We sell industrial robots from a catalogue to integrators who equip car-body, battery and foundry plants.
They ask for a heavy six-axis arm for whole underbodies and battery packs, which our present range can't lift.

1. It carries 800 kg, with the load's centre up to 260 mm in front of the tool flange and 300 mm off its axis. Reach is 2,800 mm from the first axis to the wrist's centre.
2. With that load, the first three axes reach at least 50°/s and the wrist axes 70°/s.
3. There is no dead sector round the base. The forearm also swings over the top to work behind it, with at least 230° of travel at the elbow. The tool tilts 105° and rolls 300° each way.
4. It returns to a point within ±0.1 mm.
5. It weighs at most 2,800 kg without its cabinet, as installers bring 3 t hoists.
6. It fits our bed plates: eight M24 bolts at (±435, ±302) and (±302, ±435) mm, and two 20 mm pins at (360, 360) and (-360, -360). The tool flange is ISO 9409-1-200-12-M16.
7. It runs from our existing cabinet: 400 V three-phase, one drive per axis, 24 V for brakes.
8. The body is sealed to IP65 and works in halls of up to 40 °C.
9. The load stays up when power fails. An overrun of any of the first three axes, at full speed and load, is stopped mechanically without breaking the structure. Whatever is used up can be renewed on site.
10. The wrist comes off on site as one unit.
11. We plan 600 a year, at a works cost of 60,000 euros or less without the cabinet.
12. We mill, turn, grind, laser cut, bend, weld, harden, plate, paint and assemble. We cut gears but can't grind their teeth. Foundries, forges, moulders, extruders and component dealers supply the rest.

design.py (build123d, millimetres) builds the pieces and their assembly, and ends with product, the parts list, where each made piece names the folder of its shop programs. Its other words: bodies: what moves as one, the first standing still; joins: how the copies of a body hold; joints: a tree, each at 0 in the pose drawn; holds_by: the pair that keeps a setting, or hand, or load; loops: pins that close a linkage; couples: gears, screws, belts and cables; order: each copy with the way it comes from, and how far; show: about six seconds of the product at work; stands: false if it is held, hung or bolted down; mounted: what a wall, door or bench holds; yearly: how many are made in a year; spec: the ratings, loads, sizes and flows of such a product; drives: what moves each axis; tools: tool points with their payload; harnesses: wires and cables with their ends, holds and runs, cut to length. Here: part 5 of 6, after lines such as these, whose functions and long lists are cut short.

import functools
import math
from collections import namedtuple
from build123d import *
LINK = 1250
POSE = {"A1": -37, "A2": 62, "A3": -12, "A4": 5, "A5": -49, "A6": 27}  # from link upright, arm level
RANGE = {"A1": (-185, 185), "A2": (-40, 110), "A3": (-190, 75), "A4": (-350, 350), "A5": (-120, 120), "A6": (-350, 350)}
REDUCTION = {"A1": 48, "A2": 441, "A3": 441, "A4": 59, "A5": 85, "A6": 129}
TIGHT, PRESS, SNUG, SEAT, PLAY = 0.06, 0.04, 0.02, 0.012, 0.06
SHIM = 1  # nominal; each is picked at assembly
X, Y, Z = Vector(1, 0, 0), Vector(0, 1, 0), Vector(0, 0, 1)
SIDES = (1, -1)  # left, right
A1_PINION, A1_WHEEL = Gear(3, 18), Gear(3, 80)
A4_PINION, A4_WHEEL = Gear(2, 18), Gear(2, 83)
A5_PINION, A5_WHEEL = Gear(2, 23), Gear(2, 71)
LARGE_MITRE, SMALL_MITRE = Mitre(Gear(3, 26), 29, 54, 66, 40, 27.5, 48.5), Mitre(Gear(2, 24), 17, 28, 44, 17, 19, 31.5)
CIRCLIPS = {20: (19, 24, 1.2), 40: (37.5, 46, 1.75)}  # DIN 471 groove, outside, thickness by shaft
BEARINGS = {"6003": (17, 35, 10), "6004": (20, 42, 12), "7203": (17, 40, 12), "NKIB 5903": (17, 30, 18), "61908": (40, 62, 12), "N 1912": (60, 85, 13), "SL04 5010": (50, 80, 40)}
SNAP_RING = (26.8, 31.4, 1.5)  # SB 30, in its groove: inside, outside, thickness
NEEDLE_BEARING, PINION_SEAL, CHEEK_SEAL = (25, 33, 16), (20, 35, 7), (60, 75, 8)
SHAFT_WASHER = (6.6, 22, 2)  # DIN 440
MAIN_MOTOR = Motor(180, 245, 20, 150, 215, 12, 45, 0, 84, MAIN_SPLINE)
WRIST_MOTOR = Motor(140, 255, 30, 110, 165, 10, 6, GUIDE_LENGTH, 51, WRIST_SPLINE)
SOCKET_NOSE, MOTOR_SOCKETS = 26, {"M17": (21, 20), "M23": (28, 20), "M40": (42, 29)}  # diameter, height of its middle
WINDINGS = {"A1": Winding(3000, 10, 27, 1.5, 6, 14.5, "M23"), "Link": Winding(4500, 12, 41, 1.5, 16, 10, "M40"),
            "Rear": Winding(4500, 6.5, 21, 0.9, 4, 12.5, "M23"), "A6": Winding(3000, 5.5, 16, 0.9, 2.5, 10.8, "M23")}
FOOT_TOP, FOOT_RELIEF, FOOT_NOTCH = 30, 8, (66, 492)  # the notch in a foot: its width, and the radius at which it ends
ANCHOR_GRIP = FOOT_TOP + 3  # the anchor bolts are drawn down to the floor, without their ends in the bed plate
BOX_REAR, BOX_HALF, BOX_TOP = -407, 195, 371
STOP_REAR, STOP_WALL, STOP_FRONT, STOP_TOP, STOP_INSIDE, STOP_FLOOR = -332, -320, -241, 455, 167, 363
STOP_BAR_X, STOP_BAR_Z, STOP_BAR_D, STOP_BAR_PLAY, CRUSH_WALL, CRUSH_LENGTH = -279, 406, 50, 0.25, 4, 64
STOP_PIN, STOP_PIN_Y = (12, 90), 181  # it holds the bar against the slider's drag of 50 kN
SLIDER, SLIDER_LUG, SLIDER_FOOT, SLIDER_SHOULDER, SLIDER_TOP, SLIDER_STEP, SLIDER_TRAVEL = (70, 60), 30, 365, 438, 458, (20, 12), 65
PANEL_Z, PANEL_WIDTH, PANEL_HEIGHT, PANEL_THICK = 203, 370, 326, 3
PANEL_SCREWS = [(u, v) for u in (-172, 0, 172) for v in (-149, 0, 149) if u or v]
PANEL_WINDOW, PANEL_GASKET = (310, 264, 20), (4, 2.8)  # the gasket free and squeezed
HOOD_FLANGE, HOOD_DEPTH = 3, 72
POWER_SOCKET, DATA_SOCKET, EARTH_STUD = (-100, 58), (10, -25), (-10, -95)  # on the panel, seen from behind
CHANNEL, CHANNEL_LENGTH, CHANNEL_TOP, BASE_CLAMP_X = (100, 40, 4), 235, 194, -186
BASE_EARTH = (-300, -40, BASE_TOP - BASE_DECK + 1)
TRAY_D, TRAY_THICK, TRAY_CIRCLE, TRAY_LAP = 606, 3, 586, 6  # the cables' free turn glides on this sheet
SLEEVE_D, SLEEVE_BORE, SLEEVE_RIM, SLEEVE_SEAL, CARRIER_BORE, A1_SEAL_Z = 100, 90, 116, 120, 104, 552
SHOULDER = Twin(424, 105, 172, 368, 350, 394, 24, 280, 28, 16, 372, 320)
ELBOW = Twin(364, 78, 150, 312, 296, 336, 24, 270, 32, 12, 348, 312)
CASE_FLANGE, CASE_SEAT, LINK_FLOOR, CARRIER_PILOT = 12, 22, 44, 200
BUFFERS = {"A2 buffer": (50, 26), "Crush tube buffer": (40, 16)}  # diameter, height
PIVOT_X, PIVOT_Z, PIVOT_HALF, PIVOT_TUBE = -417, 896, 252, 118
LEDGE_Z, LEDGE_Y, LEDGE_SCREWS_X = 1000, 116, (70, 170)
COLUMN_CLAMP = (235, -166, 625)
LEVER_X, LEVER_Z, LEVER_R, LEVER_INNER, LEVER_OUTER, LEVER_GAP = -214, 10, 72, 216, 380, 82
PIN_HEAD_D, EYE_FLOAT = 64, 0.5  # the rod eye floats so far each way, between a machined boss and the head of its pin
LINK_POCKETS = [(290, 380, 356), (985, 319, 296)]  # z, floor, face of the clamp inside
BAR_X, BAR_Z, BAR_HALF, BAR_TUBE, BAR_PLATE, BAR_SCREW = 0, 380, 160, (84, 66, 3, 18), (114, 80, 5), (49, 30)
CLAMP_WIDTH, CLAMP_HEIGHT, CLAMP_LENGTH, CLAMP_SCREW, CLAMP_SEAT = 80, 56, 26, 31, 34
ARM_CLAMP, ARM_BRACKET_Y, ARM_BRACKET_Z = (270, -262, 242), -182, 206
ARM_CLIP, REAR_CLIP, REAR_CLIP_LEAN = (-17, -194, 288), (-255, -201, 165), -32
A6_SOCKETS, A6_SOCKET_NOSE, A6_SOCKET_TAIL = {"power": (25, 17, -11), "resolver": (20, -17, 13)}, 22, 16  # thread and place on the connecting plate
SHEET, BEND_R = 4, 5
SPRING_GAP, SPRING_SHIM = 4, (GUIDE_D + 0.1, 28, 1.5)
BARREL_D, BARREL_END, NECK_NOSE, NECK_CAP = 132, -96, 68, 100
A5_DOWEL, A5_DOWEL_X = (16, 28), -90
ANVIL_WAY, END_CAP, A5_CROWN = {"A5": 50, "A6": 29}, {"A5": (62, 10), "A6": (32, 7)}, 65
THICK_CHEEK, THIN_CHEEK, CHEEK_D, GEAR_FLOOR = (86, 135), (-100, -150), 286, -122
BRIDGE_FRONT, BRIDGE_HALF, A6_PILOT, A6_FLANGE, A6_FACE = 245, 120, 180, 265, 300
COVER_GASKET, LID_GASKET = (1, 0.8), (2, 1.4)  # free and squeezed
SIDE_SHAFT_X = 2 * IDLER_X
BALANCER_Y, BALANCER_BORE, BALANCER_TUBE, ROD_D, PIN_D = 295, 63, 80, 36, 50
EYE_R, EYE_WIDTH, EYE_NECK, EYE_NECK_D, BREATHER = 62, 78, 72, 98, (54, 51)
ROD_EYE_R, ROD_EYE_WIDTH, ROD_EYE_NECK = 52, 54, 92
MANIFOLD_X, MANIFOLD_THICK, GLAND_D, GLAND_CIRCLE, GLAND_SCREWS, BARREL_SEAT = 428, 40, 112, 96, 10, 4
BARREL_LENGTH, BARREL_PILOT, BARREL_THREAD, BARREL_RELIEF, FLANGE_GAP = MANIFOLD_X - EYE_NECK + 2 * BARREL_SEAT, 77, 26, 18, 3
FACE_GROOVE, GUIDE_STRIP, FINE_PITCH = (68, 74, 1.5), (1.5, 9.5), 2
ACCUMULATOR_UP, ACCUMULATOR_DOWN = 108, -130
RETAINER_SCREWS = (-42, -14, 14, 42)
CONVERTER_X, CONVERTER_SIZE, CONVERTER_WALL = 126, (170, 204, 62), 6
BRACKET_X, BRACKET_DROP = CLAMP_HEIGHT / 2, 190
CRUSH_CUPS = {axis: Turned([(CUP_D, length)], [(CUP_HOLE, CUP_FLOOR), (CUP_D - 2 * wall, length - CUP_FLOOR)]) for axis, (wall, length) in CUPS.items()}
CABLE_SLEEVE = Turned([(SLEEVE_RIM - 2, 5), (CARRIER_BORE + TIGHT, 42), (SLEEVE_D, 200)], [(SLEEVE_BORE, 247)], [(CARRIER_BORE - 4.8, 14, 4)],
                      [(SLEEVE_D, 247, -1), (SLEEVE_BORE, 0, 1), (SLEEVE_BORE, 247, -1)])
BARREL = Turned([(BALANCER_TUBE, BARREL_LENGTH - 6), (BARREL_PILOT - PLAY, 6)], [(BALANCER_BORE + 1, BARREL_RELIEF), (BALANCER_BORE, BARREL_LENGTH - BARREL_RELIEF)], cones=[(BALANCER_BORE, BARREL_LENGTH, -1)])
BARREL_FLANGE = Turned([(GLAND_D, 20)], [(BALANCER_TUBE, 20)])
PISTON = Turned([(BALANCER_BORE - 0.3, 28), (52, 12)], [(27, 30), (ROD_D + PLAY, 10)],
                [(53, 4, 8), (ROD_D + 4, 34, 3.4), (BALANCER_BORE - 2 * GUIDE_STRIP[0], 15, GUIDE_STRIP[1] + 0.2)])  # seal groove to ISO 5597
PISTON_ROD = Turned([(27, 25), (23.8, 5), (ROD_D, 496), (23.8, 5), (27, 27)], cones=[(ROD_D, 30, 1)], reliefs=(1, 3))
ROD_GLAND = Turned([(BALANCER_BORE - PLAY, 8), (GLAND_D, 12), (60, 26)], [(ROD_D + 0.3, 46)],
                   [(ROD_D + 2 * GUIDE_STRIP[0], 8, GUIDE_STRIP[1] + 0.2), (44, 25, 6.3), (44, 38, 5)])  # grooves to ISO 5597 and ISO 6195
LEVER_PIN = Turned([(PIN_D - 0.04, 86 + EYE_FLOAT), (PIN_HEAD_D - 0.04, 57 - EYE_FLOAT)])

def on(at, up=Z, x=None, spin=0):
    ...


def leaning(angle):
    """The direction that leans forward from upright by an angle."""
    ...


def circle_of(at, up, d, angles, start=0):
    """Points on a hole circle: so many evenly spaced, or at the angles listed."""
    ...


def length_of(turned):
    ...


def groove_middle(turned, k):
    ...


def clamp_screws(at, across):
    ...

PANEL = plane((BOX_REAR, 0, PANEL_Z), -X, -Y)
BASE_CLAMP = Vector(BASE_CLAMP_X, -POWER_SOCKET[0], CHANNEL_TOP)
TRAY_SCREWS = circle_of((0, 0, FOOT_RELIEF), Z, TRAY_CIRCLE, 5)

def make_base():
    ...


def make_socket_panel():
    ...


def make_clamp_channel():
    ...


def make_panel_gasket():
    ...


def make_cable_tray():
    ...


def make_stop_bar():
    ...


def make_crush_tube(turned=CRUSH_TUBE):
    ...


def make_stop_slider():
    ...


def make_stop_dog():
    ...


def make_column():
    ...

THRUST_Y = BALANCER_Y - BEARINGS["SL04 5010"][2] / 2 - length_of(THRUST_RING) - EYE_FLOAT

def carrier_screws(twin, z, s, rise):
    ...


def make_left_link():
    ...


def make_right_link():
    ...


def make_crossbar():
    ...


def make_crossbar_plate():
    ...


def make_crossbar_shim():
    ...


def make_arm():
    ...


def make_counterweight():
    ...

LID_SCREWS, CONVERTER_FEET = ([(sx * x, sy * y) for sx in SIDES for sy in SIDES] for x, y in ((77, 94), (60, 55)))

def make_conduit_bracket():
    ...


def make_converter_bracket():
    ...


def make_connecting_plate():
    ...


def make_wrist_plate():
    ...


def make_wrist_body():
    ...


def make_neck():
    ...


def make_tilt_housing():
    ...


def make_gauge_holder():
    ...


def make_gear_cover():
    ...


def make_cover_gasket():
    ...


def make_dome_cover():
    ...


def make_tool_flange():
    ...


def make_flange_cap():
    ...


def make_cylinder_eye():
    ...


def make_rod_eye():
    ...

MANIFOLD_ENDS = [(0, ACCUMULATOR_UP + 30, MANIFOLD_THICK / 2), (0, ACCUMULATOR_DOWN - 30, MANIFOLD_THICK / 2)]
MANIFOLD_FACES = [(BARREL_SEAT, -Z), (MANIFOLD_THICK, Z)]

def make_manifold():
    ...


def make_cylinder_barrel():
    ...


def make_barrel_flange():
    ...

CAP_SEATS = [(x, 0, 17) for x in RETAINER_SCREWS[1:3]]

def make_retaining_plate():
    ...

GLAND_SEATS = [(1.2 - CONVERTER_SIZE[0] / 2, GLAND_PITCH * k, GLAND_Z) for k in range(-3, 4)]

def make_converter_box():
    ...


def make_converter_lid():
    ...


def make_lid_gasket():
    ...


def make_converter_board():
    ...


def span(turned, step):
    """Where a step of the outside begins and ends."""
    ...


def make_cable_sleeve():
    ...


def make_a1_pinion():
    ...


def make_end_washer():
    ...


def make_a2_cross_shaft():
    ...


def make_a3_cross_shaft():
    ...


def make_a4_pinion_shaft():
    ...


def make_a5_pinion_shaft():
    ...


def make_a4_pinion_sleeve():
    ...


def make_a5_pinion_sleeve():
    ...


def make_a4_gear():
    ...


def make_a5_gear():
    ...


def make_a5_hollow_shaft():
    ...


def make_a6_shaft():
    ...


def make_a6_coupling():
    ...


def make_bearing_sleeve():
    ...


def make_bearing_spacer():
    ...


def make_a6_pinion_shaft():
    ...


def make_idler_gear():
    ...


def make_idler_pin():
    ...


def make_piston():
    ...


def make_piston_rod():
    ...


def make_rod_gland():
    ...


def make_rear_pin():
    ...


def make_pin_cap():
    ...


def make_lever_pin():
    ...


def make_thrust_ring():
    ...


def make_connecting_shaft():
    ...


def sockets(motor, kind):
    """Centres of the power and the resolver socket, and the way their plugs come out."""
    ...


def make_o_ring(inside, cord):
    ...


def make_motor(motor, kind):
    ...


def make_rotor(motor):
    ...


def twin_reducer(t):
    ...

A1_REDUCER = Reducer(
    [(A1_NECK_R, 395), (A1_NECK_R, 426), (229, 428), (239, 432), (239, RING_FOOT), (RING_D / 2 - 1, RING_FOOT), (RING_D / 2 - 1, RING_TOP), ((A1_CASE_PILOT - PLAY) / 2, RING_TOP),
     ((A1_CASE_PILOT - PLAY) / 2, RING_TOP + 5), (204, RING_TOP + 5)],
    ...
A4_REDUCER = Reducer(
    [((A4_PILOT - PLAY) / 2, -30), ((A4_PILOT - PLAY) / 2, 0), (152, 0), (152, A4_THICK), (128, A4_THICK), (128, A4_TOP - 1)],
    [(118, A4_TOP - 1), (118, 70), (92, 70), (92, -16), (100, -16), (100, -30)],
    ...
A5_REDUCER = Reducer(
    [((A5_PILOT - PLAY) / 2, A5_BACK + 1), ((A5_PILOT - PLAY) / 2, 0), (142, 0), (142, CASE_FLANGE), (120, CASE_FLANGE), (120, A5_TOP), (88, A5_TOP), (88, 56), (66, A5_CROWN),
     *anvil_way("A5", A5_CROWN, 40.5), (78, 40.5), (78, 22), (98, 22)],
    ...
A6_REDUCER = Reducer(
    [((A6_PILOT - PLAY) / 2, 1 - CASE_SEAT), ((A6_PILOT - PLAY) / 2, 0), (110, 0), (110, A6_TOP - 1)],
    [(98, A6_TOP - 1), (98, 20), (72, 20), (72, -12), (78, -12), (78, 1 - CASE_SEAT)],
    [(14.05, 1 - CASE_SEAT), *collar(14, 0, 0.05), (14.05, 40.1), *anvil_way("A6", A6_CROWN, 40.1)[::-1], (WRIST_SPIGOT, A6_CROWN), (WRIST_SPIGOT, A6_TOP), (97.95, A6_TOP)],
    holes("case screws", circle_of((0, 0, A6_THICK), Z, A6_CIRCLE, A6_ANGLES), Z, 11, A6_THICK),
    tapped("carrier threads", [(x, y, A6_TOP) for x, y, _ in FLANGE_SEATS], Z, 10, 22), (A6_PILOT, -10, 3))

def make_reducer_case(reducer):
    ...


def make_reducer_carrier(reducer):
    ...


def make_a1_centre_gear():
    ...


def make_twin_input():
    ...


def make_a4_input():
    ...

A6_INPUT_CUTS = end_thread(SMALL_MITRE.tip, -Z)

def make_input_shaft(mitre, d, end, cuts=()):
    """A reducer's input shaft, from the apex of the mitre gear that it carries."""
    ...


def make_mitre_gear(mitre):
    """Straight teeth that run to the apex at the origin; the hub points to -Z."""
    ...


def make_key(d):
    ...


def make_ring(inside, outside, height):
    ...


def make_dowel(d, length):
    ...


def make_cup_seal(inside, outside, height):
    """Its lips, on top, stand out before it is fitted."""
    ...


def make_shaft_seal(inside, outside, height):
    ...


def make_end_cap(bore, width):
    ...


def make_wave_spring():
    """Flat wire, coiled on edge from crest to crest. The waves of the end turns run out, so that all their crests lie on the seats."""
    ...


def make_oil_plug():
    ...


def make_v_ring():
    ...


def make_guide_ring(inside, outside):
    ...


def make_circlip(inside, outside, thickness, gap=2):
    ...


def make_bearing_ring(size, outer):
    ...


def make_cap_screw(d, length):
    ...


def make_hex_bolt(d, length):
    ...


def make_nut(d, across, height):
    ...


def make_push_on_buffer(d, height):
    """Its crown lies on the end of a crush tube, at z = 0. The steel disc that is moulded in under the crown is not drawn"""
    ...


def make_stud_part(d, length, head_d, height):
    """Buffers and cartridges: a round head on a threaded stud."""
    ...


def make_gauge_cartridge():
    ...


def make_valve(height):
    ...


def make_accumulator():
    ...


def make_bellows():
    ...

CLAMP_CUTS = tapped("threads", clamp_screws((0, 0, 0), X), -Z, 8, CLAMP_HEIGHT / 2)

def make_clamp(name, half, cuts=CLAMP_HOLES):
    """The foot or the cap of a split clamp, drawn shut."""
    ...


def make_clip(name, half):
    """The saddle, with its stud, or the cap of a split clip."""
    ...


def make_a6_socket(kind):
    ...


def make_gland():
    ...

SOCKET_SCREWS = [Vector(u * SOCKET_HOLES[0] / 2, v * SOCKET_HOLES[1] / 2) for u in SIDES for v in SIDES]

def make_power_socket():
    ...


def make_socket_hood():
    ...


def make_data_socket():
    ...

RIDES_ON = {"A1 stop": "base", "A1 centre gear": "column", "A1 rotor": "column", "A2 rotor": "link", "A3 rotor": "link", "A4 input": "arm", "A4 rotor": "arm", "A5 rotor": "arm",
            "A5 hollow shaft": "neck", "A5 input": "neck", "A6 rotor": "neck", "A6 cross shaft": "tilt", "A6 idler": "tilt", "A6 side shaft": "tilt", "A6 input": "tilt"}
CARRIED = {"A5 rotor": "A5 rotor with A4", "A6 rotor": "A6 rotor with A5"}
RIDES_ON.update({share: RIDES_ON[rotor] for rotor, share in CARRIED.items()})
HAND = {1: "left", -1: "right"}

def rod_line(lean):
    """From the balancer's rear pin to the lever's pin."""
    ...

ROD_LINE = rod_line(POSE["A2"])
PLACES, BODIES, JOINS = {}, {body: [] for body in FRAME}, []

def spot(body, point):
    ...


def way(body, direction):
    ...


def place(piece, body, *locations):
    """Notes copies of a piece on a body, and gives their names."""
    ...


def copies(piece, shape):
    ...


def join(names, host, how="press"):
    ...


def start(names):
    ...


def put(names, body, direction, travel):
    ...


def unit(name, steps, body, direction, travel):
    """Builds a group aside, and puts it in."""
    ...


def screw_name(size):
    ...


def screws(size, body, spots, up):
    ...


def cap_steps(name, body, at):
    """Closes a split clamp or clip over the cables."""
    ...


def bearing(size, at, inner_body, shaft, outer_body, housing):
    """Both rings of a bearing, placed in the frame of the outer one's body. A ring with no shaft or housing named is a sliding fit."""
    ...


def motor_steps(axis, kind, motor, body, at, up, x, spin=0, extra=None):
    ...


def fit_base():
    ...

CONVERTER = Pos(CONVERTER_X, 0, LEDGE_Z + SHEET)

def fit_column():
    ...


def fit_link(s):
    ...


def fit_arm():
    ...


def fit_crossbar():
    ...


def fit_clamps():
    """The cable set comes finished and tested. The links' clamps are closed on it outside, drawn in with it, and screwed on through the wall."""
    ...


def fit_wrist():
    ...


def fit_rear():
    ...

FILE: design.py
def fit_balancer(s):
    cylinder, rod, out = HAND[s] + " cylinder", HAND[s] + " rod", Y * s
    eye = place("Cylinder eye", cylinder, on((0, 0, 0), -Y))
    barrel = join(place("Cylinder barrel", cylinder, on((EYE_NECK - BARREL_SEAT, 0, 0), X)), eye, "weld")  # MAG, a fillet of 7 all round
    head, gland_x = on((MANIFOLD_X, 0, 0), X), MANIFOLD_X + MANIFOLD_THICK - span(ROD_GLAND, 0)[1]
    rod_at = on((-ROD_EYE_NECK - span(PISTON_ROD, 2)[1], 0, 0), X)
    gland_at = on((gland_x, 0, 0), X)
    (_, guide_z, _), (_, seal_z, seal_width), (_, wiper_z, _) = ROD_GLAND.grooves
    gland = start(place("Rod gland", cylinder, gland_at)) + put(place("Rod guide ring", cylinder, gland_at * Pos(0, 0, guide_z)), cylinder, -X, 30)
    gland += put(place("Rod seal", cylinder, on((gland_x + seal_z + seal_width, 0, 0), -X)), cylinder, X, 30) + put(place("Rod wiper", cylinder, gland_at * Pos(0, 0, wiper_z)), cylinder, X, 20)
    manifold = start(place("Manifold", cylinder, head))
    for z, up in MANIFOLD_FACES:
        manifold += put(place("O-ring 70x2", cylinder, head * Pos(Z * z + up * (1 - FACE_GROOVE[2]))), cylinder, X * up.Z, 15)
    piston = start(place("Piston", rod, rod_at)) + put(place("Piston seal", rod, rod_at * Pos(0, 0, PISTON.grooves[0][1])), rod, -X, 30)
    piston += put(place("Piston guide ring", rod, rod_at * Pos(0, 0, PISTON.grooves[2][1])), rod, X, 30) + put(place("O-ring 35x2.5", rod, rod_at * Pos(0, 0, groove_middle(PISTON, 1))), rod, X, 20)
    # The gland goes on over the rod's cone. Piston and rod eye are drawn against its shoulders with 480 N m, 105 kN, and locked.
    inner = start(place("Piston rod", rod, rod_at)) + unit(HAND[s] + " gland", gland, cylinder, -X, 300) + unit(HAND[s] + " manifold", manifold, cylinder, -X, 280)
    inner += unit(HAND[s] + " piston", piston, rod, -X, 50)
    pin_at = Vector(LEVER_X, s * LEVER_OUTER, LEVER_Z)
    pin = place("Lever pin", "link", on(pin_at - out * length_of(LEVER_PIN), out, leaning(30)))
    rod_eye, seat = place("Rod eye", rod, on((0, 0, 0), -Y, -X)), on((0, BEARINGS["SL04 5010"][2] / 2, 0), -Y)
    steps = [
        *start(eye),
        *put(barrel, cylinder, X, 20),
        *put(place("Barrel flange", cylinder, on((MANIFOLD_X - FLANGE_GAP - length_of(BARREL_FLANGE), 0, 0), X)), cylinder, X, 40),
        *unit(HAND[s] + " rod and head", inner, cylinder, X, 260),
        *screws("M8x70", cylinder, circle_of((gland_x + span(ROD_GLAND, 1)[1], 0, 0), X, GLAND_CIRCLE, GLAND_SCREWS), X),  # class 12.9, drawn to 28 kN; 450 bar asks 15 of each
        *put(join(place("Bellows", cylinder, on((gland_x + 33, 0, 0), X)), gland[0]["put"], "clamp"), cylinder, X, 400),
        *put(rod_eye, rod, X, 40),
        *put(bearing("SL04 5010", seat, "column", None, cylinder, eye), cylinder, -Y, 70),
        *put(bearing("SL04 5010", seat, "link", None, rod, rod_eye), rod, -Y, 60),
        *(step for u in SIDES for step in put(place("Thrust ring", "link", on((LEVER_X, s * BALANCER_Y + u * (BALANCER_Y - THRUST_Y - EYE_FLOAT / 2), LEVER_Z), -Y * u)), "link", Y * u, 20)),
        *put(place("Accumulator", cylinder, *(on((MANIFOLD_X, 0, z), -X) for z in (ACCUMULATOR_UP, ACCUMULATOR_DOWN))), cylinder, -X, 20),
        *put(place("Accumulator", cylinder, on((MANIFOLD_X + MANIFOLD_THICK, 0, ACCUMULATOR_DOWN), X)), cylinder, X, 20),
        *put(place("Filling valve", cylinder, head * on(MANIFOLD_ENDS[0], Y)), cylinder, Z, 15),
        *put(place("Rupture disc", cylinder, head * on(MANIFOLD_ENDS[1], -Y)), cylinder, -Z, 15),
        *put(place("Breather", cylinder, on((BREATHER[0], 0, BREATHER[1]))), cylinder, Z, 15),
    ]
    cap_at = Vector(PIVOT_X, s * (BALANCER_Y + 20), PIVOT_Z)
    return [
        {"group": HAND[s] + " balancer", "steps": steps},
        put([f"@{HAND[s]} balancer"], cylinder, out, 160)[0] | {"turn": {"at": spot(cylinder, (0, 0, 0)), "axis": way(cylinder, -Y), "angle": 16}},
        *put(pin, "link", out, 170),
        *put(place("Retaining plate", "link", on(pin_at, out, leaning(30))), "link", out, 10),
        *screws("M8x20", "link", [pin_at + out * SHEET + leaning(30) * r for r in RETAINER_SCREWS], out),
        *put(place("Pin cap", "column", on(cap_at, out, Z)), "column", out, 30),
        *screws("M8x30", "column", [cap_at + Z * x + out * z for x, _, z in CAP_SEATS], out),
    ]


def on_panel(at, rise):
    return PANEL.location * Pos(*at, PANEL_GASKET[1] + rise)

def fit_lids():
    panel = [
        *start(place("Socket panel", "base", on_panel((0, 0), 0))),
        *put(join(place("Clamp channel", "base", on((BOX_REAR - PANEL_GASKET[1], BASE_CLAMP.Y, CHANNEL_TOP), X, -Y)), ["Socket panel-1"], "weld"), "base", X, 20),
        *put(place("Motor power socket", "base", on_panel(POWER_SOCKET, PANEL_THICK)), "base", -X, 20),
        *put(place("Socket hood", "base", on(on_panel(POWER_SOCKET, 0).position, X)), "base", X, 20),
        *screws("M5x16", "base", [(on_panel(POWER_SOCKET, -HOOD_FLANGE) * Pos(p)).position for p in SOCKET_SCREWS], X),
        *put(place("Data socket", "base", on_panel(DATA_SOCKET, PANEL_THICK)), "base", -X, 20),
        *put(place("Data socket nut", "base", on_panel(DATA_SOCKET, -4)), "base", X, 20),
        *put(place("Earth stud", "base", on(on_panel(EARTH_STUD, 0).position, X)), "base", X, 35),
        *(step for piece, rise in (("nut", 0), ("washer", 6.8), ("washer", 8.4), ("nut", 10)) for step in put(place("Earth " + piece, "base", on_panel(EARTH_STUD, PANEL_THICK + rise)), "base", -X, 35)),
        *put(place("Bundle clamp", "base", on(BASE_CLAMP, Z, Y)), "base", Z, 20),
        *screws("M8x20", "base", clamp_screws(BASE_CLAMP - Z * CHANNEL[2], Y), -Z),
        *cap_steps("Bundle clamp", "base", on(BASE_CLAMP, Z, Y)),
    ]
    lid_at = CONVERTER.position + Z * (CONVERTER_SIZE[2] + LID_GASKET[1])
    return [
        *put(place("Cable tray", "base", Pos(0, 0, FOOT_RELIEF - TRAY_THICK)), "base", -Z, 20),
        *screws("M4x10", "base", [at - Z * TRAY_THICK for at in TRAY_SCREWS], -Z),
        *put(place("Panel gasket", "base", PANEL.location), "base", -X, 20),
        *unit("socket panel", panel, "base", -X, CHANNEL_LENGTH + 10),
        *screws("M6x16", "base", [on_panel(at, PANEL_THICK).position for at in PANEL_SCREWS], -X),
        *put(place("Lid gasket", "column", CONVERTER * Pos(0, 0, CONVERTER_SIZE[2])), "column", Z, 20),
        *put(place("Converter lid", "column", Pos(lid_at)), "column", Z, 20),
        *screws("M4x10", "column", [lid_at + Vector(x, y, PANEL_THICK) for x, y in LID_SCREWS], Z),
    ]


ORDER = [*fit_base(), *fit_column(), *fit_link(1), *fit_arm(), *screws("M12x70", "link", carrier_screws(ELBOW, LINK, 1, LINK_FLOOR), Y),
         *fit_link(-1), *screws("M12x70", "link", carrier_screws(ELBOW, LINK, -1, LINK_FLOOR), -Y), *fit_crossbar(), *fit_clamps(),
         *motor_steps("A2", "Link", MAIN_MOTOR, "link", (0, SHOULDER.face + LINK_FLOOR, 0), Y, X),
         *motor_steps("A3", "Link", MAIN_MOTOR, "link", (0, ELBOW.face + LINK_FLOOR, LINK), Y, -Z),
         *fit_wrist(), *fit_rear(), *fit_balancer(1), *fit_balancer(-1), *fit_lids()]


# ================================================================ cable set
MOTORS = {"A1": ("A1", 1, MAIN_MOTOR), "A2": ("Link", 1, MAIN_MOTOR), "A3": ("Link", 2, MAIN_MOTOR),
          "A4": ("Rear", 1, WRIST_MOTOR), "A5": ("Rear", 2, WRIST_MOTOR), "A6": ("A6", 1, WRIST_MOTOR)}  # kind, copy, size
POWER_CORES = [("U", "brown"), ("V", "black"), ("PE", "green-yellow"), ("BRAKE+", "red 0.75 mm2"), ("BRAKE-", "blue 0.75 mm2"), ("W", "grey")]
# The power socket's contacts by axis, in the order of the cores. 1 to 8 are for 70 A and 16 mm2, 9 to 20 for 40 A and 6 mm2, 21 to 32 for 10 A; 33 to 36 are the frames' earths, 37 the housing's.
SOCKET_PINS = {"A1": (9, 10, 33, 21, 22, 11), "A2": (1, 2, 4, 23, 24, 3), "A3": (5, 6, 8, 25, 26, 7),
               "A4": (12, 13, 34, 27, 28, 14), "A5": (15, 16, 35, 29, 30, 17), "A6": (18, 19, 36, 31, 32, 20)}
ALL_AT_ONCE = 0.8  # each cable bears its motor's stall current; the bundle, with cores insulated for 90 C, is laid out for this share of it on all six axes at once
SIGNAL_COLOURS = ["white", "brown", "green", "yellow", "grey", "pink", "blue", "red"]
DATA_NETS = ["+24V", "GND", "TX_P", "TX_N", "RX_P", "RX_N", "GND", "+24V"]
SIGNAL_CABLE, BRAKE_CABLE, CONDUIT = "8x0.25 screened robot cable", "2x0.75 screened robot cable", "conduit 32"
# The greased bundle lies in one free turn round axis 1 inside the base before it rises through the sleeve
A1_LOOP = [(-50, 165, 190), (130, 165, 135), (215, 0, 100), (120, -175, 80), (-65, -170, 90), (-105, -45, 165), (-10, 0, 300), (0, 0, 400), (0, 0, 600)]


def resolver_nets(k):
    return ["EXC_P", "EXC_N", f"SIN{k}", "VMID", f"COS{k}", "VMID", f"TEMP{k}", "GND"]


PLUGS = {"power": {"by": "M23 6", "amps": 30, "mm2": 6}, "resolver": {"by": "M17 8"}}  # the power plugs have 2 mm crimp contacts
LARGE_PLUG = {"by": "M40 6", "amps": 70, "mm2": 16}


def plug_end(piece, copy, kind, at, out):
    where = PLACES[piece][copy - 1]
    return PLUGS[kind] | {"on": f"{piece}-{copy}", "at": (where * Pos(at)).position, "out": (where * Pos(out)).position - where.position}


def motor_end(axis, kind):
    name, copy, motor = MOTORS[axis]
    *centres, out = sockets(motor, name)
    end = plug_end(name + " motor", copy, kind, dict(zip(PLUGS, centres))[kind] + out * SOCKET_NOSE, out)
    return end | LARGE_PLUG if (kind, WINDINGS[name].plug) == ("power", "M40") else end


def cable_ends():
    inward = {"on": "Socket panel-1", "out": X}
    ends = {"power": inward | {"drawn": "Socket hood-1", "by": "heavy-duty 37", "at": on_panel(POWER_SOCKET, -HOOD_DEPTH).position, "amps": 40},  # the least of the contacts that carry a phase
            "data": inward | {"drawn": "Data socket-1", "by": "M17 8", "at": on_panel(DATA_SOCKET, PANEL_THICK - 12).position},
            "earth": {"on": "Earth stud-1", "by": "ring M8", "at": on_panel(EARTH_STUD, 0).position, "out": Z, "row": X},
            "frame": {"on": screw_name("M8x16") + "-1", "by": "ring M8", "at": BASE_EARTH, "out": -X, "row": -Z}}
    for kind in PLUGS:
        ends |= {f"{axis} {kind}": motor_end(axis, kind) | ({"after": f"@{axis} motor"} if axis != "A1" else {}) for axis in list(MOTORS)[:-1]}
        ends["A6 " + kind] = plug_end(f"A6 {kind} socket", 1, kind, Z * A6_SOCKET_NOSE, Z) | {"exit": way("arm", -Y), "after": "@connecting plate"}
    # The converter's leads pass their glands with the contacts crimped on, which are then pushed into their housings.
    return ends | {f"J{k}": {"board": "Converter board-1", "ref": f"J{k}", "fitted_in_place": True, "keyed": "each lead reaches only the socket behind its own gland"} for k in range(1, 8)}


def cable_holds():
    fork = lambda body, at, along: {"at": spot(body, at), "along": way(body, Vector(along).normalized())}
    grip = lambda copy, *where: {"by": copy} | fork(*where)
    clamp = lambda name, copy, *where: grip(f"{name}-{copy}", *where) | {"after": f"{name} cap-{copy}"}
    rise = CLAMP_HEIGHT / 2
    (low, _, low_y), (high, _, high_y) = LINK_POCKETS
    return {
        "base fork": fork("base", BASE_CLAMP + Z * rise - X * 30, X),
        "base": clamp("Bundle clamp", 3, "base", BASE_CLAMP + Z * rise, X),
        "column": clamp("Bundle clamp", 1, "column", (0, 0, LEDGE_Z - BRACKET_DROP), Z),
        "column fork": fork("column", (-205, -30, 810), -Z),
        "converter fork": fork("column", (-175, 0, 975), (-0.6, 0, -0.8)),
        **{f"gland {k}": grip(f"Cable gland-{k}", "column", CONVERTER.position + Vector(at) - X * 7, X) for k, at in enumerate(GLAND_SEATS, 1)},
        "shoulder": clamp("Column conduit clamp", 1, "column", Vector(COLUMN_CLAMP) - Y * rise, X),
        "right foot": clamp("Bundle clamp", 2, "link", (0, rise - low_y, low), Z),
        "right head": clamp("Conduit clamp", 2, "link", (0, rise - high_y, high), Z),
        "link fork": fork("link", (BAR_X, 235, BAR_Z), Y),
        "left foot": clamp("Cable clamp", 1, "link", (0, low_y - rise, low), Z),
        "left head": clamp("Cable clamp", 2, "link", (0, high_y - rise, high), Z),
        "elbow": clamp("Conduit clamp", 1, "arm", Vector(ARM_CLAMP) + Z * rise, Y),
        "arm": clamp("Arm cable clip", 1, "arm", ARM_CLIP, X),
        "arm fork": clamp("Rear cable clip", 1, "arm", REAR_CLIP, leaning(REAR_CLIP_LEAN + 90)),
        "rear fork": fork("arm", (-365, -100, 104), Y),
    }


def cable_runs():
    """Free lengths and the fitter's points from each hold to the next."""
    base, column, link, arm = (lambda *at, body=body: spot(body, at) for body in ("base", "column", "link", "arm"))
    covered = lambda cover, *via: {"via": list(via), "cover": cover}
    return [
        ["power", 134, "base fork", 30, "base"],
        ["data", 240, base(-310, 30, 205), "base fork"],
        ["earth", 290, base(-375, 20, 200), "base fork"],
        ["frame", 380, base(-365, -90, 270), base(-300, 0, 250), "base fork"],
        covered("sleeve", "base", 1720, *(base(*at) for at in A1_LOOP), "column"),
        covered("ties", "column", 365, column(-100, -10, 930), "column fork"),
        covered("ties", "column fork", 180, "converter fork"),
        *(["converter fork", 225 + 3 * (k - 4) ** 2, f"gland {k}", 61, f"J{k}"] for k in range(1, 8)),
        ["column fork", 420, column(-140, 30, 700), column(-20, 105, 750), "A1 power"],
        ["column fork", 405, column(-150, 30, 735), column(-20, 105, 795), "A1 resolver"],
        covered("ties", "column fork", 580, column(-150, -60, 690), column(-20, -100, 650), column(120, -155, 636), "shoulder"),
        covered("sleeve", "shoulder", 835, column(390, -240, 615), column(480, -370, 680), column(520, -400, 830), link(0, -335, 170), "right foot"),
        covered("braid", "right foot", 635, link(BAR_X, -240, BAR_Z), link(BAR_X, 0, BAR_Z), "link fork"),
        ["link fork", 142, "left foot"],
        covered("braid", "left foot", 340, link(50, 285, 165), link(108, 256, 85), "A2 power"),
        ["left foot", 365, link(45, 320, 150), link(104, 298, 80), "A2 resolver"],
        covered("braid", "link fork", 660, link(0, 310, 480), link(0, 295, 800), "left head"),
        covered("braid", "left head", 190, link(26, 240, 1085), "A3 power"),
        ["left head", 190, link(-6, 266, 1090), "A3 resolver"],
        covered("sleeve", "right foot", 710, link(0, -308, 620), "right head"),
        covered(CONDUIT, "right head", 765, link(0, -278, 1110), link(25, -355, 1230), arm(112, -393, 109), arm(235, -365, 240), "elbow"),
        covered(CONDUIT, "elbow", 358, arm(188, -185, 280), "arm"),
        covered("sleeve", "arm", 284, arm(-150, -200, 250), "arm fork"),
        ["arm fork", 200, "A5 power"],
        ["arm fork", 230, "A5 resolver"],
        covered("ties", "arm fork", 175, "rear fork"),
        ["rear fork", 175, "A4 power"],
        ["rear fork", 180, "A4 resolver"],
        ["rear fork", 141, "A6 power"],
        ["rear fork", 115, "A6 resolver"],
    ]


def signal_cable(start, end, nets, amps):
    return {"kind": SIGNAL_CABLE, "from": start, "to": end, "cores": [[net, str(pin), str(pin), colour, amps] for pin, (net, colour) in enumerate(zip(nets, SIGNAL_COLOURS), 1)]}


def power_cables(start, end, axis, pins=range(1, 7)):
    """One cable to a motor. The thick cores of axes 2 and 3 are laid singly, so that they bend and twist as the others do."""
    kind = MOTORS[axis][0]
    winding, ends = WINDINGS[kind], {"from": start, "to": end}
    phase = round(ALL_AT_ONCE * winding.amps, 1)
    cores = [[net if net == "PE" else f"{axis} {net}", str(pins[k]), str(k + 1), colour, {"P": 0, "B": winding.brake_amps}.get(net[0], phase)] for k, (net, colour) in enumerate(POWER_CORES)]
    if kind != "Link":
        return [ends | {"kind": f"6x{winding.mm2} screened robot cable", "d": winding.cable, "cores": cores}]
    u, v, _, *brake, w = cores
    return [*(ends | {"kind": f"1x{winding.mm2} screened robot cable", "d": winding.cable, "cores": [core]} for core in (u, v, w)), ends | {"kind": BRAKE_CABLE, "cores": brake}]


def cable_set():
    cables = [signal_cable("data", "J7", DATA_NETS, 0.2)]
    for k, axis in enumerate(MOTORS, 1):
        cables += [*power_cables("power", axis + " power", axis, SOCKET_PINS[axis]), signal_cable(f"J{k}", axis + " resolver", resolver_nets(k), 0.05)]
    earths = [["PE", f"power.{SOCKET_PINS[axis][2]}", f"{axis} power.3", f"{WINDINGS['Link'].mm2} mm2 green-yellow flex", 0] for axis in ("A2", "A3")]
    return {"name": "Cable set", "after": "@crossbar", "ends": cable_ends(), "holds": cable_holds(), "runs": cable_runs(), "cables": cables,
            "wires": earths + [["PE", end, "earth.1", "6 mm2 green-yellow flex", 0] for end in ("power.37", "frame.1")]}


def a6_lead(kind, length, y):
    """It is plugged to motor 6 on the bench, and drawn through the arm to the connecting plate as the wrist goes on."""
    socket = plug_end(f"A6 {kind} socket", 1, kind, Z * -A6_SOCKET_TAIL, -Z)
    cables = power_cables("plate", "motor", "A6") if kind == "power" else [signal_cable("plate", "motor", resolver_nets(6), 0.05)]
    return {"name": f"A6 {kind} lead", "after": "@A6 motor", "cables": cables,
            "ends": {"plate": socket | {"on": "Connecting plate-1", "drawn": socket["on"], "after": "@connecting plate"}, "motor": motor_end("A6", kind)},
            "runs": [["plate", length, *(spot("arm", (x, y, z)) for x, z in ((-190, 125), (-100, 200), (20, 250))), "motor"]]}


if __name__ == "__main__":
    assembly = Compound(children=[
        *copies("Base", make_base()),  # Base
        *copies("Socket panel", make_socket_panel()),  # Socket panel
        *copies("Clamp channel", make_clamp_channel()),  # Clamp channel
        *copies("Panel gasket", make_panel_gasket()),  # Panel gasket
        *copies("Cable tray", make_cable_tray()),  # Cable tray
        *copies("Stop bar", make_stop_bar()),  # Stop bar
        *copies("Crush tube", make_crush_tube()),  # Crush tube
        *copies("A2 crush tube", make_crush_tube(CRUSH_CUPS["A2"])),  # A2 crush tube
        *copies("A3 crush tube", make_crush_tube(CRUSH_CUPS["A3"])),  # A3 crush tube
        *copies("Stop slider", make_stop_slider()),  # Stop slider
        *copies("Stop dog", make_stop_dog()),  # Stop dog
        *copies("Cable sleeve", make_cable_sleeve()),  # Cable sleeve
        *copies("Column", make_column()),  # Column
        *copies("A1 pinion", make_a1_pinion()),  # A1 pinion
        *copies("End washer", make_end_washer()),  # End washer
        *copies("Converter bracket", make_converter_bracket()),  # Converter bracket
        *copies("Converter box", make_converter_box()),  # Converter box
        *copies("Converter lid", make_converter_lid()),  # Converter lid
        *copies("Lid gasket", make_lid_gasket()),  # Lid gasket
        *copies("Converter board", make_converter_board()),  # Converter board
        *copies("A2 cross shaft", make_a2_cross_shaft()),  # A2 cross shaft
        *copies("A3 cross shaft", make_a3_cross_shaft()),  # A3 cross shaft
        *copies("Left link", make_left_link()),  # Left link
        *copies("Right link", make_right_link()),  # Right link
        *copies("Crossbar", make_crossbar()),  # Crossbar
        *copies("Crossbar plate", make_crossbar_plate()),  # Crossbar plate
        *copies("Crossbar shim", make_crossbar_shim()),  # Crossbar shim
        *copies("Arm", make_arm()),  # Arm
        *copies("Counterweight", make_counterweight()),  # Counterweight
        *copies("Conduit bracket", make_conduit_bracket()),  # Conduit bracket
        *copies("Connecting plate", make_connecting_plate()),  # Connecting plate
        *copies("Connecting shaft", make_connecting_shaft()),  # Connecting shaft
        *copies("Wrist plate", make_wrist_plate()),  # Wrist plate
        *copies("Wrist body", make_wrist_body()),  # Wrist body
        *copies("Neck", make_neck()),  # Neck
        *copies("Tilt housing", make_tilt_housing()),  # Tilt housing
        *copies("Gear cover", make_gear_cover()),  # Gear cover
        *copies("Cover gasket", make_cover_gasket()),  # Cover gasket
        *copies("Dome cover", make_dome_cover()),  # Dome cover
        *copies("Tool flange", make_tool_flange()),  # Tool flange
        *copies("Flange cap", make_flange_cap()),  # Flange cap
        *copies("Gauge holder", make_gauge_holder()),  # Gauge holder
        *copies("A4 pinion shaft", make_a4_pinion_shaft()),  # A4 pinion shaft
        *copies("A5 pinion shaft", make_a5_pinion_shaft()),  # A5 pinion shaft
        *copies("A4 gear", make_a4_gear()),  # A4 gear
        *copies("A5 gear", make_a5_gear()),  # A5 gear
        *copies("A6 pinion shaft", make_a6_pinion_shaft()),  # A6 pinion shaft
        *copies("Idler gear", make_idler_gear()),  # Idler gear
        *copies("A5 hollow shaft", make_a5_hollow_shaft()),  # A5 hollow shaft
        *copies("A6 shaft", make_a6_shaft()),  # A6 shaft
        *copies("A6 coupling", make_a6_coupling()),  # A6 coupling
        *copies("Idler pin", make_idler_pin()),  # Idler pin
        *copies("Bearing sleeve", make_bearing_sleeve()),  # Bearing sleeve
        *copies("Bearing spacer", make_bearing_spacer()),  # Bearing spacer
        *copies("A4 pinion sleeve", make_a4_pinion_sleeve()),  # A4 pinion sleeve
        *copies("A5 pinion sleeve", make_a5_pinion_sleeve()),  # A5 pinion sleeve
        *copies("Cylinder eye", make_cylinder_eye()),  # Cylinder eye
        *copies("Cylinder barrel", make_cylinder_barrel()),  # Cylinder barrel
        *copies("Barrel flange", make_barrel_flange()),  # Barrel flange
        *copies("Manifold", make_manifold()),  # Manifold
        *copies("Rod eye", make_rod_eye()),  # Rod eye
        *copies("Piston", make_piston()),  # Piston
        *copies("Piston rod", make_piston_rod()),  # Piston rod
        *copies("Rod gland", make_rod_gland()),  # Rod gland
        *copies("Rear pin", make_rear_pin()),  # Rear pin
        *copies("Lever pin", make_lever_pin()),  # Lever pin
        *copies("Pin cap", make_pin_cap()),  # Pin cap
        *copies("Thrust ring", make_thrust_ring()),  # Thrust ring
        *copies("Retaining plate", make_retaining_plate()),  # Retaining plate
        *copies("A1 motor", make_motor(MAIN_MOTOR, "A1")),  # A1 motor
        *copies("A1 motor rotor", make_rotor(MAIN_MOTOR)),  # A1 motor rotor
        *copies("Link motor", make_motor(MAIN_MOTOR, "Link")),  # Link motor
        *copies("Link motor rotor", make_rotor(MAIN_MOTOR)),  # Link motor rotor
        *copies("Rear motor", make_motor(WRIST_MOTOR, "Rear")),  # Rear motor
        *copies("Rear motor rotor", make_rotor(WRIST_MOTOR)),  # Rear motor rotor
        *copies("A6 motor", make_motor(WRIST_MOTOR, "A6")),  # A6 motor
        *copies("A6 motor rotor", make_rotor(WRIST_MOTOR)),  # A6 motor rotor
        *copies("A1 reducer case", make_reducer_case(A1_REDUCER)),  # A1 reducer case
        *copies("A1 reducer carrier", make_reducer_carrier(A1_REDUCER)),  # A1 reducer carrier
        *copies("A2 reducer case", make_reducer_case(twin_reducer(SHOULDER))),  # A2 reducer case
        *copies("A2 reducer carrier", make_reducer_carrier(twin_reducer(SHOULDER))),  # A2 reducer carrier
        *copies("A3 reducer case", make_reducer_case(twin_reducer(ELBOW))),  # A3 reducer case
        *copies("A3 reducer carrier", make_reducer_carrier(twin_reducer(ELBOW))),  # A3 reducer carrier
        *copies("A4 reducer case", make_reducer_case(A4_REDUCER)),  # A4 reducer case
        *copies("A4 reducer carrier", make_reducer_carrier(A4_REDUCER)),  # A4 reducer carrier
        *copies("A5 reducer case", make_reducer_case(A5_REDUCER)),  # A5 reducer case
        *copies("A5 reducer carrier", make_reducer_carrier(A5_REDUCER)),  # A5 reducer carrier
        *copies("A6 reducer case", make_reducer_case(A6_REDUCER)),  # A6 reducer case
        *copies("A6 reducer carrier", make_reducer_carrier(A6_REDUCER)),  # A6 reducer carrier
        *copies("A1 reducer centre gear", make_a1_centre_gear()),  # A1 reducer centre gear
        *copies("A2 reducer input gear", make_twin_input()),  # A2 reducer input gear
        *copies("A3 reducer input gear", make_twin_input()),  # A3 reducer input gear
        *copies("A4 reducer input shaft", make_a4_input()),  # A4 reducer input shaft
        *copies("A5 reducer input shaft", make_input_shaft(LARGE_MITRE, 48, THICK_CHEEK[1] + 40)),  # A5 reducer input shaft
        *copies("A6 reducer input shaft", make_input_shaft(SMALL_MITRE, 28, BRIDGE_FRONT - SIDE_SHAFT_X + 40, A6_INPUT_CUTS)),  # A6 reducer input shaft
        *copies("Large mitre gear", make_mitre_gear(LARGE_MITRE)),  # Large mitre gear
        *copies("Small mitre gear", make_mitre_gear(SMALL_MITRE)),  # Small mitre gear
        *copies("Shim ring 17", make_ring(17.1, 24, SHIM)),  # Shim ring 17
        *copies("Shim ring 20", make_ring(*SPRING_SHIM)),  # Shim ring 20
        *copies("Shim ring 40", make_ring(40.1, 50, SHIM)),  # Shim ring 40
        *copies("Shaft washer", make_ring(*SHAFT_WASHER)),  # Shaft washer
        *copies("Needle bearing", make_ring(NEEDLE_BEARING[0] + 0.03, *NEEDLE_BEARING[1:])),  # Needle bearing
        *copies("Key 5x5x22", make_key(17)),  # Key 5x5x22
        *copies("Key 8x5x28", make_key(40)),  # Key 8x5x28
        *copies("Key 12x8x22", make_key(60)),  # Key 12x8x22
        *copies("Bearing 6003 inner ring", make_bearing_ring("6003", False)),  # Bearing 6003 inner ring
        *copies("Bearing 6003 outer ring", make_bearing_ring("6003", True)),  # Bearing 6003 outer ring
        *copies("Bearing 7203 inner ring", make_bearing_ring("7203", False)),  # Bearing 7203 inner ring
        *copies("Bearing 7203 outer ring", make_bearing_ring("7203", True)),  # Bearing 7203 outer ring
        *copies("Bearing 6004 inner ring", make_bearing_ring("6004", False)),  # Bearing 6004 inner ring
        *copies("Bearing 6004 outer ring", make_bearing_ring("6004", True)),  # Bearing 6004 outer ring
        *copies("Bearing NKIB 5903 inner ring", make_bearing_ring("NKIB 5903", False)),  # Bearing NKIB 5903 inner ring
        *copies("Bearing NKIB 5903 outer ring", make_bearing_ring("NKIB 5903", True)),  # Bearing NKIB 5903 outer ring
        *copies("Bearing 61908 inner ring", make_bearing_ring("61908", False)),  # Bearing 61908 inner ring
        *copies("Bearing 61908 outer ring", make_bearing_ring("61908", True)),  # Bearing 61908 outer ring
        *copies("Bearing N 1912 inner ring", make_bearing_ring("N 1912", False)),  # Bearing N 1912 inner ring
        *copies("Bearing N 1912 outer ring", make_bearing_ring("N 1912", True)),  # Bearing N 1912 outer ring
        *copies("Bearing SL04 5010 inner ring", make_bearing_ring("SL04 5010", False)),  # Bearing SL04 5010 inner ring
        *copies("Bearing SL04 5010 outer ring", make_bearing_ring("SL04 5010", True)),  # Bearing SL04 5010 outer ring
        *copies("Screw M4x10 with thread lock", make_cap_screw(4, 10)),  # Screw M4x10 with thread lock
        *copies("Screw M5x16 with thread lock", make_cap_screw(5, 16)),  # Screw M5x16 with thread lock
        *copies("Screw M6x16 with thread lock", make_cap_screw(6, 16)),  # Screw M6x16 with thread lock
        *copies("Screw M6x20 with thread lock", make_cap_screw(6, 20)),  # Screw M6x20 with thread lock
        *copies("Screw M8x16 with thread lock", make_cap_screw(8, 16)),  # Screw M8x16 with thread lock
        *copies("Screw M8x20 with thread lock", make_cap_screw(8, 20)),  # Screw M8x20 with thread lock

        *copies("Screw M8x30 with thread lock", make_cap_screw(8, 30)),  # Screw M8x30 with thread lock
        *copies("Screw M8x40 with thread lock", make_cap_screw(8, 40)),  # Screw M8x40 with thread lock
        *copies("Screw M8x45 with thread lock", make_cap_screw(8, 45)),  # Screw M8x45 with thread lock
        *copies("Screw M8x70", make_cap_screw(8, 70)),  # Screw M8x70
        *copies("Screw M10x25 with thread lock", make_cap_screw(10, 25)),  # Screw M10x25 with thread lock
        *copies("Screw M10x35", make_cap_screw(10, 35)),  # Screw M10x35
        *copies("Screw M10x40", make_cap_screw(10, 40)),  # Screw M10x40
        *copies("Screw M10x45", make_cap_screw(10, 45)),  # Screw M10x45
        *copies("Screw M10x200", make_cap_screw(10, 200)),  # Screw M10x200
        *copies("Screw M12x25 with thread lock", make_cap_screw(12, 25)),  # Screw M12x25 with thread lock
        *copies("Screw M12x35", make_cap_screw(12, 35)),  # Screw M12x35
        *copies("Screw M12x70", make_cap_screw(12, 70)),  # Screw M12x70
        *copies("Screw M12x90", make_cap_screw(12, 90)),  # Screw M12x90
        *copies("Screw M16x30 with thread lock", make_cap_screw(16, 30)),  # Screw M16x30 with thread lock
        *copies("Screw M16x70", make_cap_screw(16, 70)),  # Screw M16x70
        *copies("O-ring 457x2", make_o_ring(457, 2)),  # O-ring 457x2
        *copies("O-ring 345x3", make_o_ring(345, 3)),  # O-ring 345x3
        *copies("O-ring 291x3", make_o_ring(291, 3)),  # O-ring 291x3
        *copies("O-ring 256x3", make_o_ring(256, 3)),  # O-ring 256x3
        *copies("O-ring 235x3", make_o_ring(235, 3)),  # O-ring 235x3
        *copies("O-ring 215x3", make_o_ring(215, 3)),  # O-ring 215x3
        *copies("O-ring 175x3", make_o_ring(175, 3)),  # O-ring 175x3
        *copies("O-ring 147x2", make_o_ring(147, 2)),  # O-ring 147x2
        *copies("O-ring 127x2", make_o_ring(127, 2)),  # O-ring 127x2
        *copies("O-ring 107x2", make_o_ring(107, 2)),  # O-ring 107x2
        *copies("O-ring 99x3", make_o_ring(CABLE_SLEEVE.grooves[0][0], 3)),  # O-ring 99x3
        *copies("O-ring 70x2", make_o_ring(70, 2)),  # O-ring 70x2
        *copies("O-ring 35x2.5", make_o_ring(35, 2.5)),  # O-ring 35x2.5
        *copies("O-ring 20x2", make_o_ring(20, 2)),  # O-ring 20x2
        *copies("O-ring 18x2", make_o_ring(18, 2)),  # O-ring 18x2
        *copies("Piston seal", make_cup_seal(PISTON.grooves[0][0], BALANCER_BORE, 7.3)),  # Piston seal
        *copies("Rod seal", make_cup_seal(ROD_D, ROD_GLAND.grooves[1][0], 5.5)),  # Rod seal
        *copies("Rod wiper", make_cup_seal(ROD_D, ROD_GLAND.grooves[2][0], 4.6)),  # Rod wiper
        *copies("Piston guide ring", make_guide_ring(PISTON.grooves[2][0], BALANCER_BORE - PLAY)),  # Piston guide ring
        *copies("Rod guide ring", make_guide_ring(ROD_D + PLAY, ROD_GLAND.grooves[0][0])),  # Rod guide ring
        *copies("Anchor bolt", make_hex_bolt(24, ANCHOR_GRIP)),  # Anchor bolt
        *copies("Anchor washer", make_ring(25, 44, 4)),  # Anchor washer
        *copies("Counterweight bolt", make_hex_bolt(20, 90)),  # Counterweight bolt
        *copies("Counterweight washer", make_ring(21, 37, 3)),  # Counterweight washer
        *copies("Earth stud", make_hex_bolt(8, 30)),  # Earth stud
        *copies("Earth nut", make_nut(8, 13, 6.8)),  # Earth nut
        *copies("Earth washer", make_ring(8.4, 16, 1.6)),  # Earth washer
        *copies("Circlip", make_circlip(*CIRCLIPS[20])),  # Circlip
        *copies("Large circlip", make_circlip(*CIRCLIPS[40])),  # Large circlip
        *copies("Snap ring", make_circlip(*SNAP_RING, gap=7)),  # Snap ring
        *copies("Dowel pin", make_ring(0, 8, 20)),  # Dowel pin
        *copies("A5 dowel", make_dowel(A5_DOWEL[0] + SEAT, A5_DOWEL[1])),  # A5 dowel
        *copies("Stop pin", make_dowel(STOP_PIN[0] + SNUG, STOP_PIN[1])),  # Stop pin
        *copies("Cable gland", make_gland()),  # Cable gland
        *copies("Wave spring", make_wave_spring()),  # Wave spring
        *copies("A1 shaft seal", make_shaft_seal(SLEEVE_D, SLEEVE_SEAL, 12)),  # A1 shaft seal
        *copies("V-ring", make_v_ring()),  # V-ring
        *copies("Pinion seal", make_shaft_seal(*PINION_SEAL)),  # Pinion seal
        *copies("Cheek seal", make_shaft_seal(*CHEEK_SEAL)),  # Cheek seal
        *copies("A5 end cap", make_end_cap(*END_CAP["A5"])),  # A5 end cap
        *copies("A6 end cap", make_end_cap(*END_CAP["A6"])),  # A6 end cap
        *copies("Neck end cap", make_ring(0, NECK_CAP + 0.4, 12)),  # Neck end cap
        *copies("Magnetic oil plug", make_oil_plug()),  # Magnetic oil plug
        *copies("Gauge cartridge", make_gauge_cartridge()),  # Gauge cartridge
        *copies("A1 buffer", make_ring(STOP_BAR_D - 1, 64, STOP_INSIDE - CRUSH_LENGTH - SLIDER[1] / 2 - SLIDER_TRAVEL)),  # A1 buffer
        *copies("A2 buffer", make_push_on_buffer(*BUFFERS["A2 buffer"])),  # A2 buffer
        *copies("Crush tube buffer", make_push_on_buffer(*BUFFERS["Crush tube buffer"])),  # Crush tube buffer
        *copies("Link buffer", make_stud_part(8, 12, 40, 26)),  # Link buffer
        *copies("Accumulator", make_accumulator()),  # Accumulator
        *copies("Filling valve", make_valve(26)),  # Filling valve
        *copies("Rupture disc", make_valve(11)),  # Rupture disc
        *copies("Breather", make_valve(18)),  # Breather
        *copies("Bellows", make_bellows()),  # Bellows
        *copies("Conduit clamp", make_clamp("Conduit clamp", Keep.BOTTOM, CLAMP_CUTS)),  # Conduit clamp
        *copies("Conduit clamp cap", make_clamp("Conduit clamp", Keep.TOP)),  # Conduit clamp cap
        *copies("Column conduit clamp", make_clamp("Column conduit clamp", Keep.BOTTOM)),  # Column conduit clamp
        *copies("Column conduit clamp cap", make_clamp("Column conduit clamp", Keep.TOP)),  # Column conduit clamp cap
        *copies("Bundle clamp", make_clamp("Bundle clamp", Keep.BOTTOM, CLAMP_CUTS)),  # Bundle clamp
        *copies("Bundle clamp cap", make_clamp("Bundle clamp", Keep.TOP)),  # Bundle clamp cap
        *copies("Cable clamp", make_clamp("Cable clamp", Keep.BOTTOM, CLAMP_CUTS)),  # Cable clamp
        *copies("Cable clamp cap", make_clamp("Cable clamp", Keep.TOP)),  # Cable clamp cap
        *copies("Arm cable clip", make_clip("Arm cable clip", Keep.BOTTOM)),  # Arm cable clip
        *copies("Arm cable clip cap", make_clip("Arm cable clip", Keep.TOP)),  # Arm cable clip cap
        *copies("Rear cable clip", make_clip("Rear cable clip", Keep.BOTTOM)),  # Rear cable clip
        *copies("Rear cable clip cap", make_clip("Rear cable clip", Keep.TOP)),  # Rear cable clip cap
        *copies("A6 power socket", make_a6_socket("power")),  # A6 power socket
        *copies("A6 resolver socket", make_a6_socket("resolver")),  # A6 resolver socket
        *copies("Power socket nut", make_nut(25, 30, 4)),  # Power socket nut
        *copies("Motor power socket", make_power_socket()),  # Motor power socket
        *copies("Socket hood", make_socket_hood()),  # Socket hood
        *copies("Data socket", make_data_socket()),  # Data socket
        *copies("Data socket nut", make_nut(20, 24, 4)),  # Data socket nut
    ])

# ================================================================ the product
ORANGE, BLACK, MOTOR_BLACK = "#f0701e paint", "#2e2f31 paint", "#38393b paint"
IRON, GEAR_STEEL, SHAFT_STEEL, SHEET_STEEL = "ductile iron", "case-hardening steel 16MnCr5", "alloy steel 42CrMo4", "mild steel S235"
# At the axes' top speeds motors 1 to 6 run at 2990, 4410, 4410, 4080, 3500 and 2800 rpm, and induce 375, 364, 364, 329, 282 and 296 V of the 400.
# Lifting the rated load at top speed and full reach takes 22.7 kW of motor 2, 18.5 of motor 3 and 10.7 of motor 4, for under 3 s and at less than their stall current.
MAIN_TORQUE, WRIST_TORQUE = (56, 160), (28, 80)  # stall and peak, N m
SERVO = "AC servo motor 400 V {w.kw} kW {w.rpm} rpm ({short:.0f} kW for 10 s), {0} N m stall at {w.amps} A, {1} N m peak, with shaft seal, resolver and 24 V holding brake {brake} N m"
SERVOS = {kind: SERVO.format(*torque, w=WINDINGS[kind], short=torque[0] * WINDINGS[kind].rpm / 9550, brake=brake)
          for kind, torque, brake in (("A1", MAIN_TORQUE, 140), ("Link", MAIN_TORQUE, 140), ("Rear", WRIST_TORQUE, 36), ("A6", WRIST_TORQUE, 36))}
# A reducer lasts 6000 h at its named torque and 15 rpm, and bears more by the 0.3 power of a lower mean speed. It starts 2.5 times the named torque, and the controller limits the motor to that.
REDUCERS = {"A1": ("hollow", 1, 9000), "A2": ("shoulder", 2, 8000), "A3": ("elbow", 2, 5600), "A4": ("hollow", 1, 4000), "A5": ("flat", 1, 3700), "A6": ("flat", 1, 2100)}
NAMED_SPEED, MEAN_SPEED = 90, 0.25  # degrees a second; the share of its top speed that an axis averages over a handling cycle
# The tilting moment on axis 1 is 47 kN m at full reach, 73 while axis 2 starts, and 83 in an emergency stop.
MAIN_BEARINGS = {"A1": "tapered roller main bearings for a tilting moment of 85 kN m"}
REDUCER_NAME = {axis: f"{kind} cycloidal reducer {REDUCTION[axis]}:1, {torque} N m, with seals and {MAIN_BEARINGS.get(axis, 'main bearings')}" for axis, (kind, _, torque) in REDUCERS.items()}
TURNS = {"A1": REDUCTION["A1"] * A1_WHEEL.teeth / A1_PINION.teeth, "A2": REDUCTION["A2"], "A3": REDUCTION["A3"], "A4": REDUCTION["A4"] * A4_WHEEL.teeth / A4_PINION.teeth,
         "A5": REDUCTION["A5"] * A5_WHEEL.teeth / A5_PINION.teeth, "A6": REDUCTION["A6"]}


def made(name, material, finish, **more):
    return {name: {"folder": name.lower().replace(" ", "_"), "material": material, "finish": finish, **more}}


def bought(name, what, finish="steel", material="steel", **more):
    return {name: {"bought": what, "finish": finish, "material": material, **more}}


def hinge(name, parent, child, frame, at, axis, limits=None):
    joint = {"name": name, "type": "hinge", "on": parent, "moves": child, "at": spot(frame, at), "axis": way(frame, axis)}
    return joint | ({"range": [end - POSE[name] for end in limits]} if limits else {})


def shaft_hinge(body, at, axis):
    return hinge(body, CARRIED.get(body, RIDES_ON[body]), body, body, at, axis)


def geared(follows, drive, ratio, follower, driver, **more):
    return {"follows": follows, "drive": drive, "ratio": ratio, "between": [follower, driver], **more}


def drive(axis, motor, copy, stall, peak, efficiency, speed, **more):
    """What motor and reducer both bear: without end while the axis holds or moves at its mean speed, and for the second in which it starts."""
    gain, (_, count, torque) = TURNS[axis] * efficiency, REDUCERS[axis]
    lasting = count * torque * (NAMED_SPEED / (MEAN_SPEED * speed)) ** 0.3
    return {"joint": axis, "by": [f"{motor} motor-{copy}", f"{motor} motor rotor-{copy}"], "rated": min(stall * gain, lasting) // 100 * 100, "peak": min(peak * gain, 2.5 * count * torque) // 100 * 100,
            "speed": speed, "brake": True, **more}


def move(seconds, **angles):
    return {"move": {axis: angle - POSE[axis] for axis, angle in angles.items()}, "seconds": seconds}


ROD_THREADS = [{"male": True, "d": PISTON_ROD.outside[k][0], "pitch": FINE_PITCH, "from": [0, 0, span(PISTON_ROD, k)[0]], "to": [0, 0, span(PISTON_ROD, k)[1]]} for k in (0, 4)]
BARREL_SCREW = {"d": BALANCER_TUBE, "pitch": FINE_PITCH}
STROKE = [rod_line(lean).length - ROD_LINE.length for lean in range(RANGE["A2"][0], RANGE["A2"][1] + 1)]

product = {
    "name": "Heavy-payload six-axis industrial robot arm",
    "yearly": 600,
    "pieces": {
        **made("Base", IRON, BLACK),
        **made("Socket panel", SHEET_STEEL, BLACK),
        **made("Clamp channel", SHEET_STEEL, BLACK),
        **made("Panel gasket", "foam", "black rubber"),
        **made("Cable tray", SHEET_STEEL, "zinc steel"),
        **made("Stop bar", SHAFT_STEEL, "blackened steel"),
        **made("Crush tube", SHEET_STEEL, "blackened steel"),
        **made("A2 crush tube", SHEET_STEEL, ORANGE),
        **made("A3 crush tube", SHEET_STEEL, ORANGE),
        **made("Stop slider", SHAFT_STEEL, "blackened steel"),
        **made("Stop dog", SHAFT_STEEL, MOTOR_BLACK),
        **made("Cable sleeve", "steel C45", "blackened steel"),
        **made("Column", IRON, ORANGE),
        **made("A1 pinion", GEAR_STEEL, "steel"),
        **made("End washer", "steel C45", "blackened steel"),
        **made("Converter bracket", SHEET_STEEL, "zinc steel"),
        **made("Converter box", "aluminium A356", BLACK),
        **made("Converter lid", "aluminium 5052-H32", BLACK),
        **made("Lid gasket", "foam", "black rubber"),
        **made("Converter board", "FR4", "green"),
        **made("A2 cross shaft", SHAFT_STEEL, "steel"),
        **made("A3 cross shaft", SHAFT_STEEL, "steel"),
        **made("Left link", IRON, ORANGE),
        **made("Right link", IRON, ORANGE),
        **made("Crossbar", "stainless steel 304", "stainless steel"),
        **made("Crossbar plate", "stainless steel 304", "stainless steel"),
        **made("Crossbar shim", "stainless steel 304", "stainless steel"),
        **made("Arm", IRON, ORANGE),
        **made("Counterweight", "cast iron", BLACK),
        **made("Conduit bracket", SHEET_STEEL, "zinc steel"),
        **made("Connecting plate", SHEET_STEEL, "zinc steel"),
        **made("Connecting shaft", SHAFT_STEEL, "blackened steel"),
        **made("Wrist plate", IRON, ORANGE),
        **made("Wrist body", IRON, ORANGE),
        **made("Neck", IRON, ORANGE),
        **made("Tilt housing", IRON, ORANGE),
        **made("Gear cover", "aluminium A356", ORANGE),
        **made("Cover gasket", "rubber NBR", "black rubber"),
        **made("Dome cover", "aluminium A356", ORANGE),
        **made("Tool flange", SHAFT_STEEL, "blackened steel"),
        **made("Flange cap", "aluminium 5052-H32", "aluminium"),
        **made("Gauge holder", "steel C45", "zinc steel"),
        **made("A4 pinion shaft", GEAR_STEEL, "steel"),
        **made("A5 pinion shaft", GEAR_STEEL, "steel"),
        **made("A4 gear", GEAR_STEEL, "steel"),
        **made("A5 gear", GEAR_STEEL, "steel"),
        **made("A6 pinion shaft", GEAR_STEEL, "steel"),
        **made("Idler gear", GEAR_STEEL, "steel"),
        **made("A5 hollow shaft", SHAFT_STEEL, "steel"),
        **made("A6 shaft", SHAFT_STEEL, "steel"),
        **made("A6 coupling", SHAFT_STEEL, "steel"),
        **made("Idler pin", SHAFT_STEEL, "steel"),
        **made("Bearing sleeve", SHAFT_STEEL, "steel"),
        **made("Bearing spacer", "steel C45", "steel"),
        **made("A4 pinion sleeve", SHAFT_STEEL, "steel"),
        **made("A5 pinion sleeve", SHAFT_STEEL, "steel"),
        **made("Cylinder eye", "cast steel", MOTOR_BLACK),
        **made("Cylinder barrel", "structural steel S355", MOTOR_BLACK, threads=[BARREL_SCREW | {"male": True, "from": [0, 0, span(BARREL, 0)[1] - BARREL_THREAD], "to": [0, 0, span(BARREL, 0)[1]]}]),
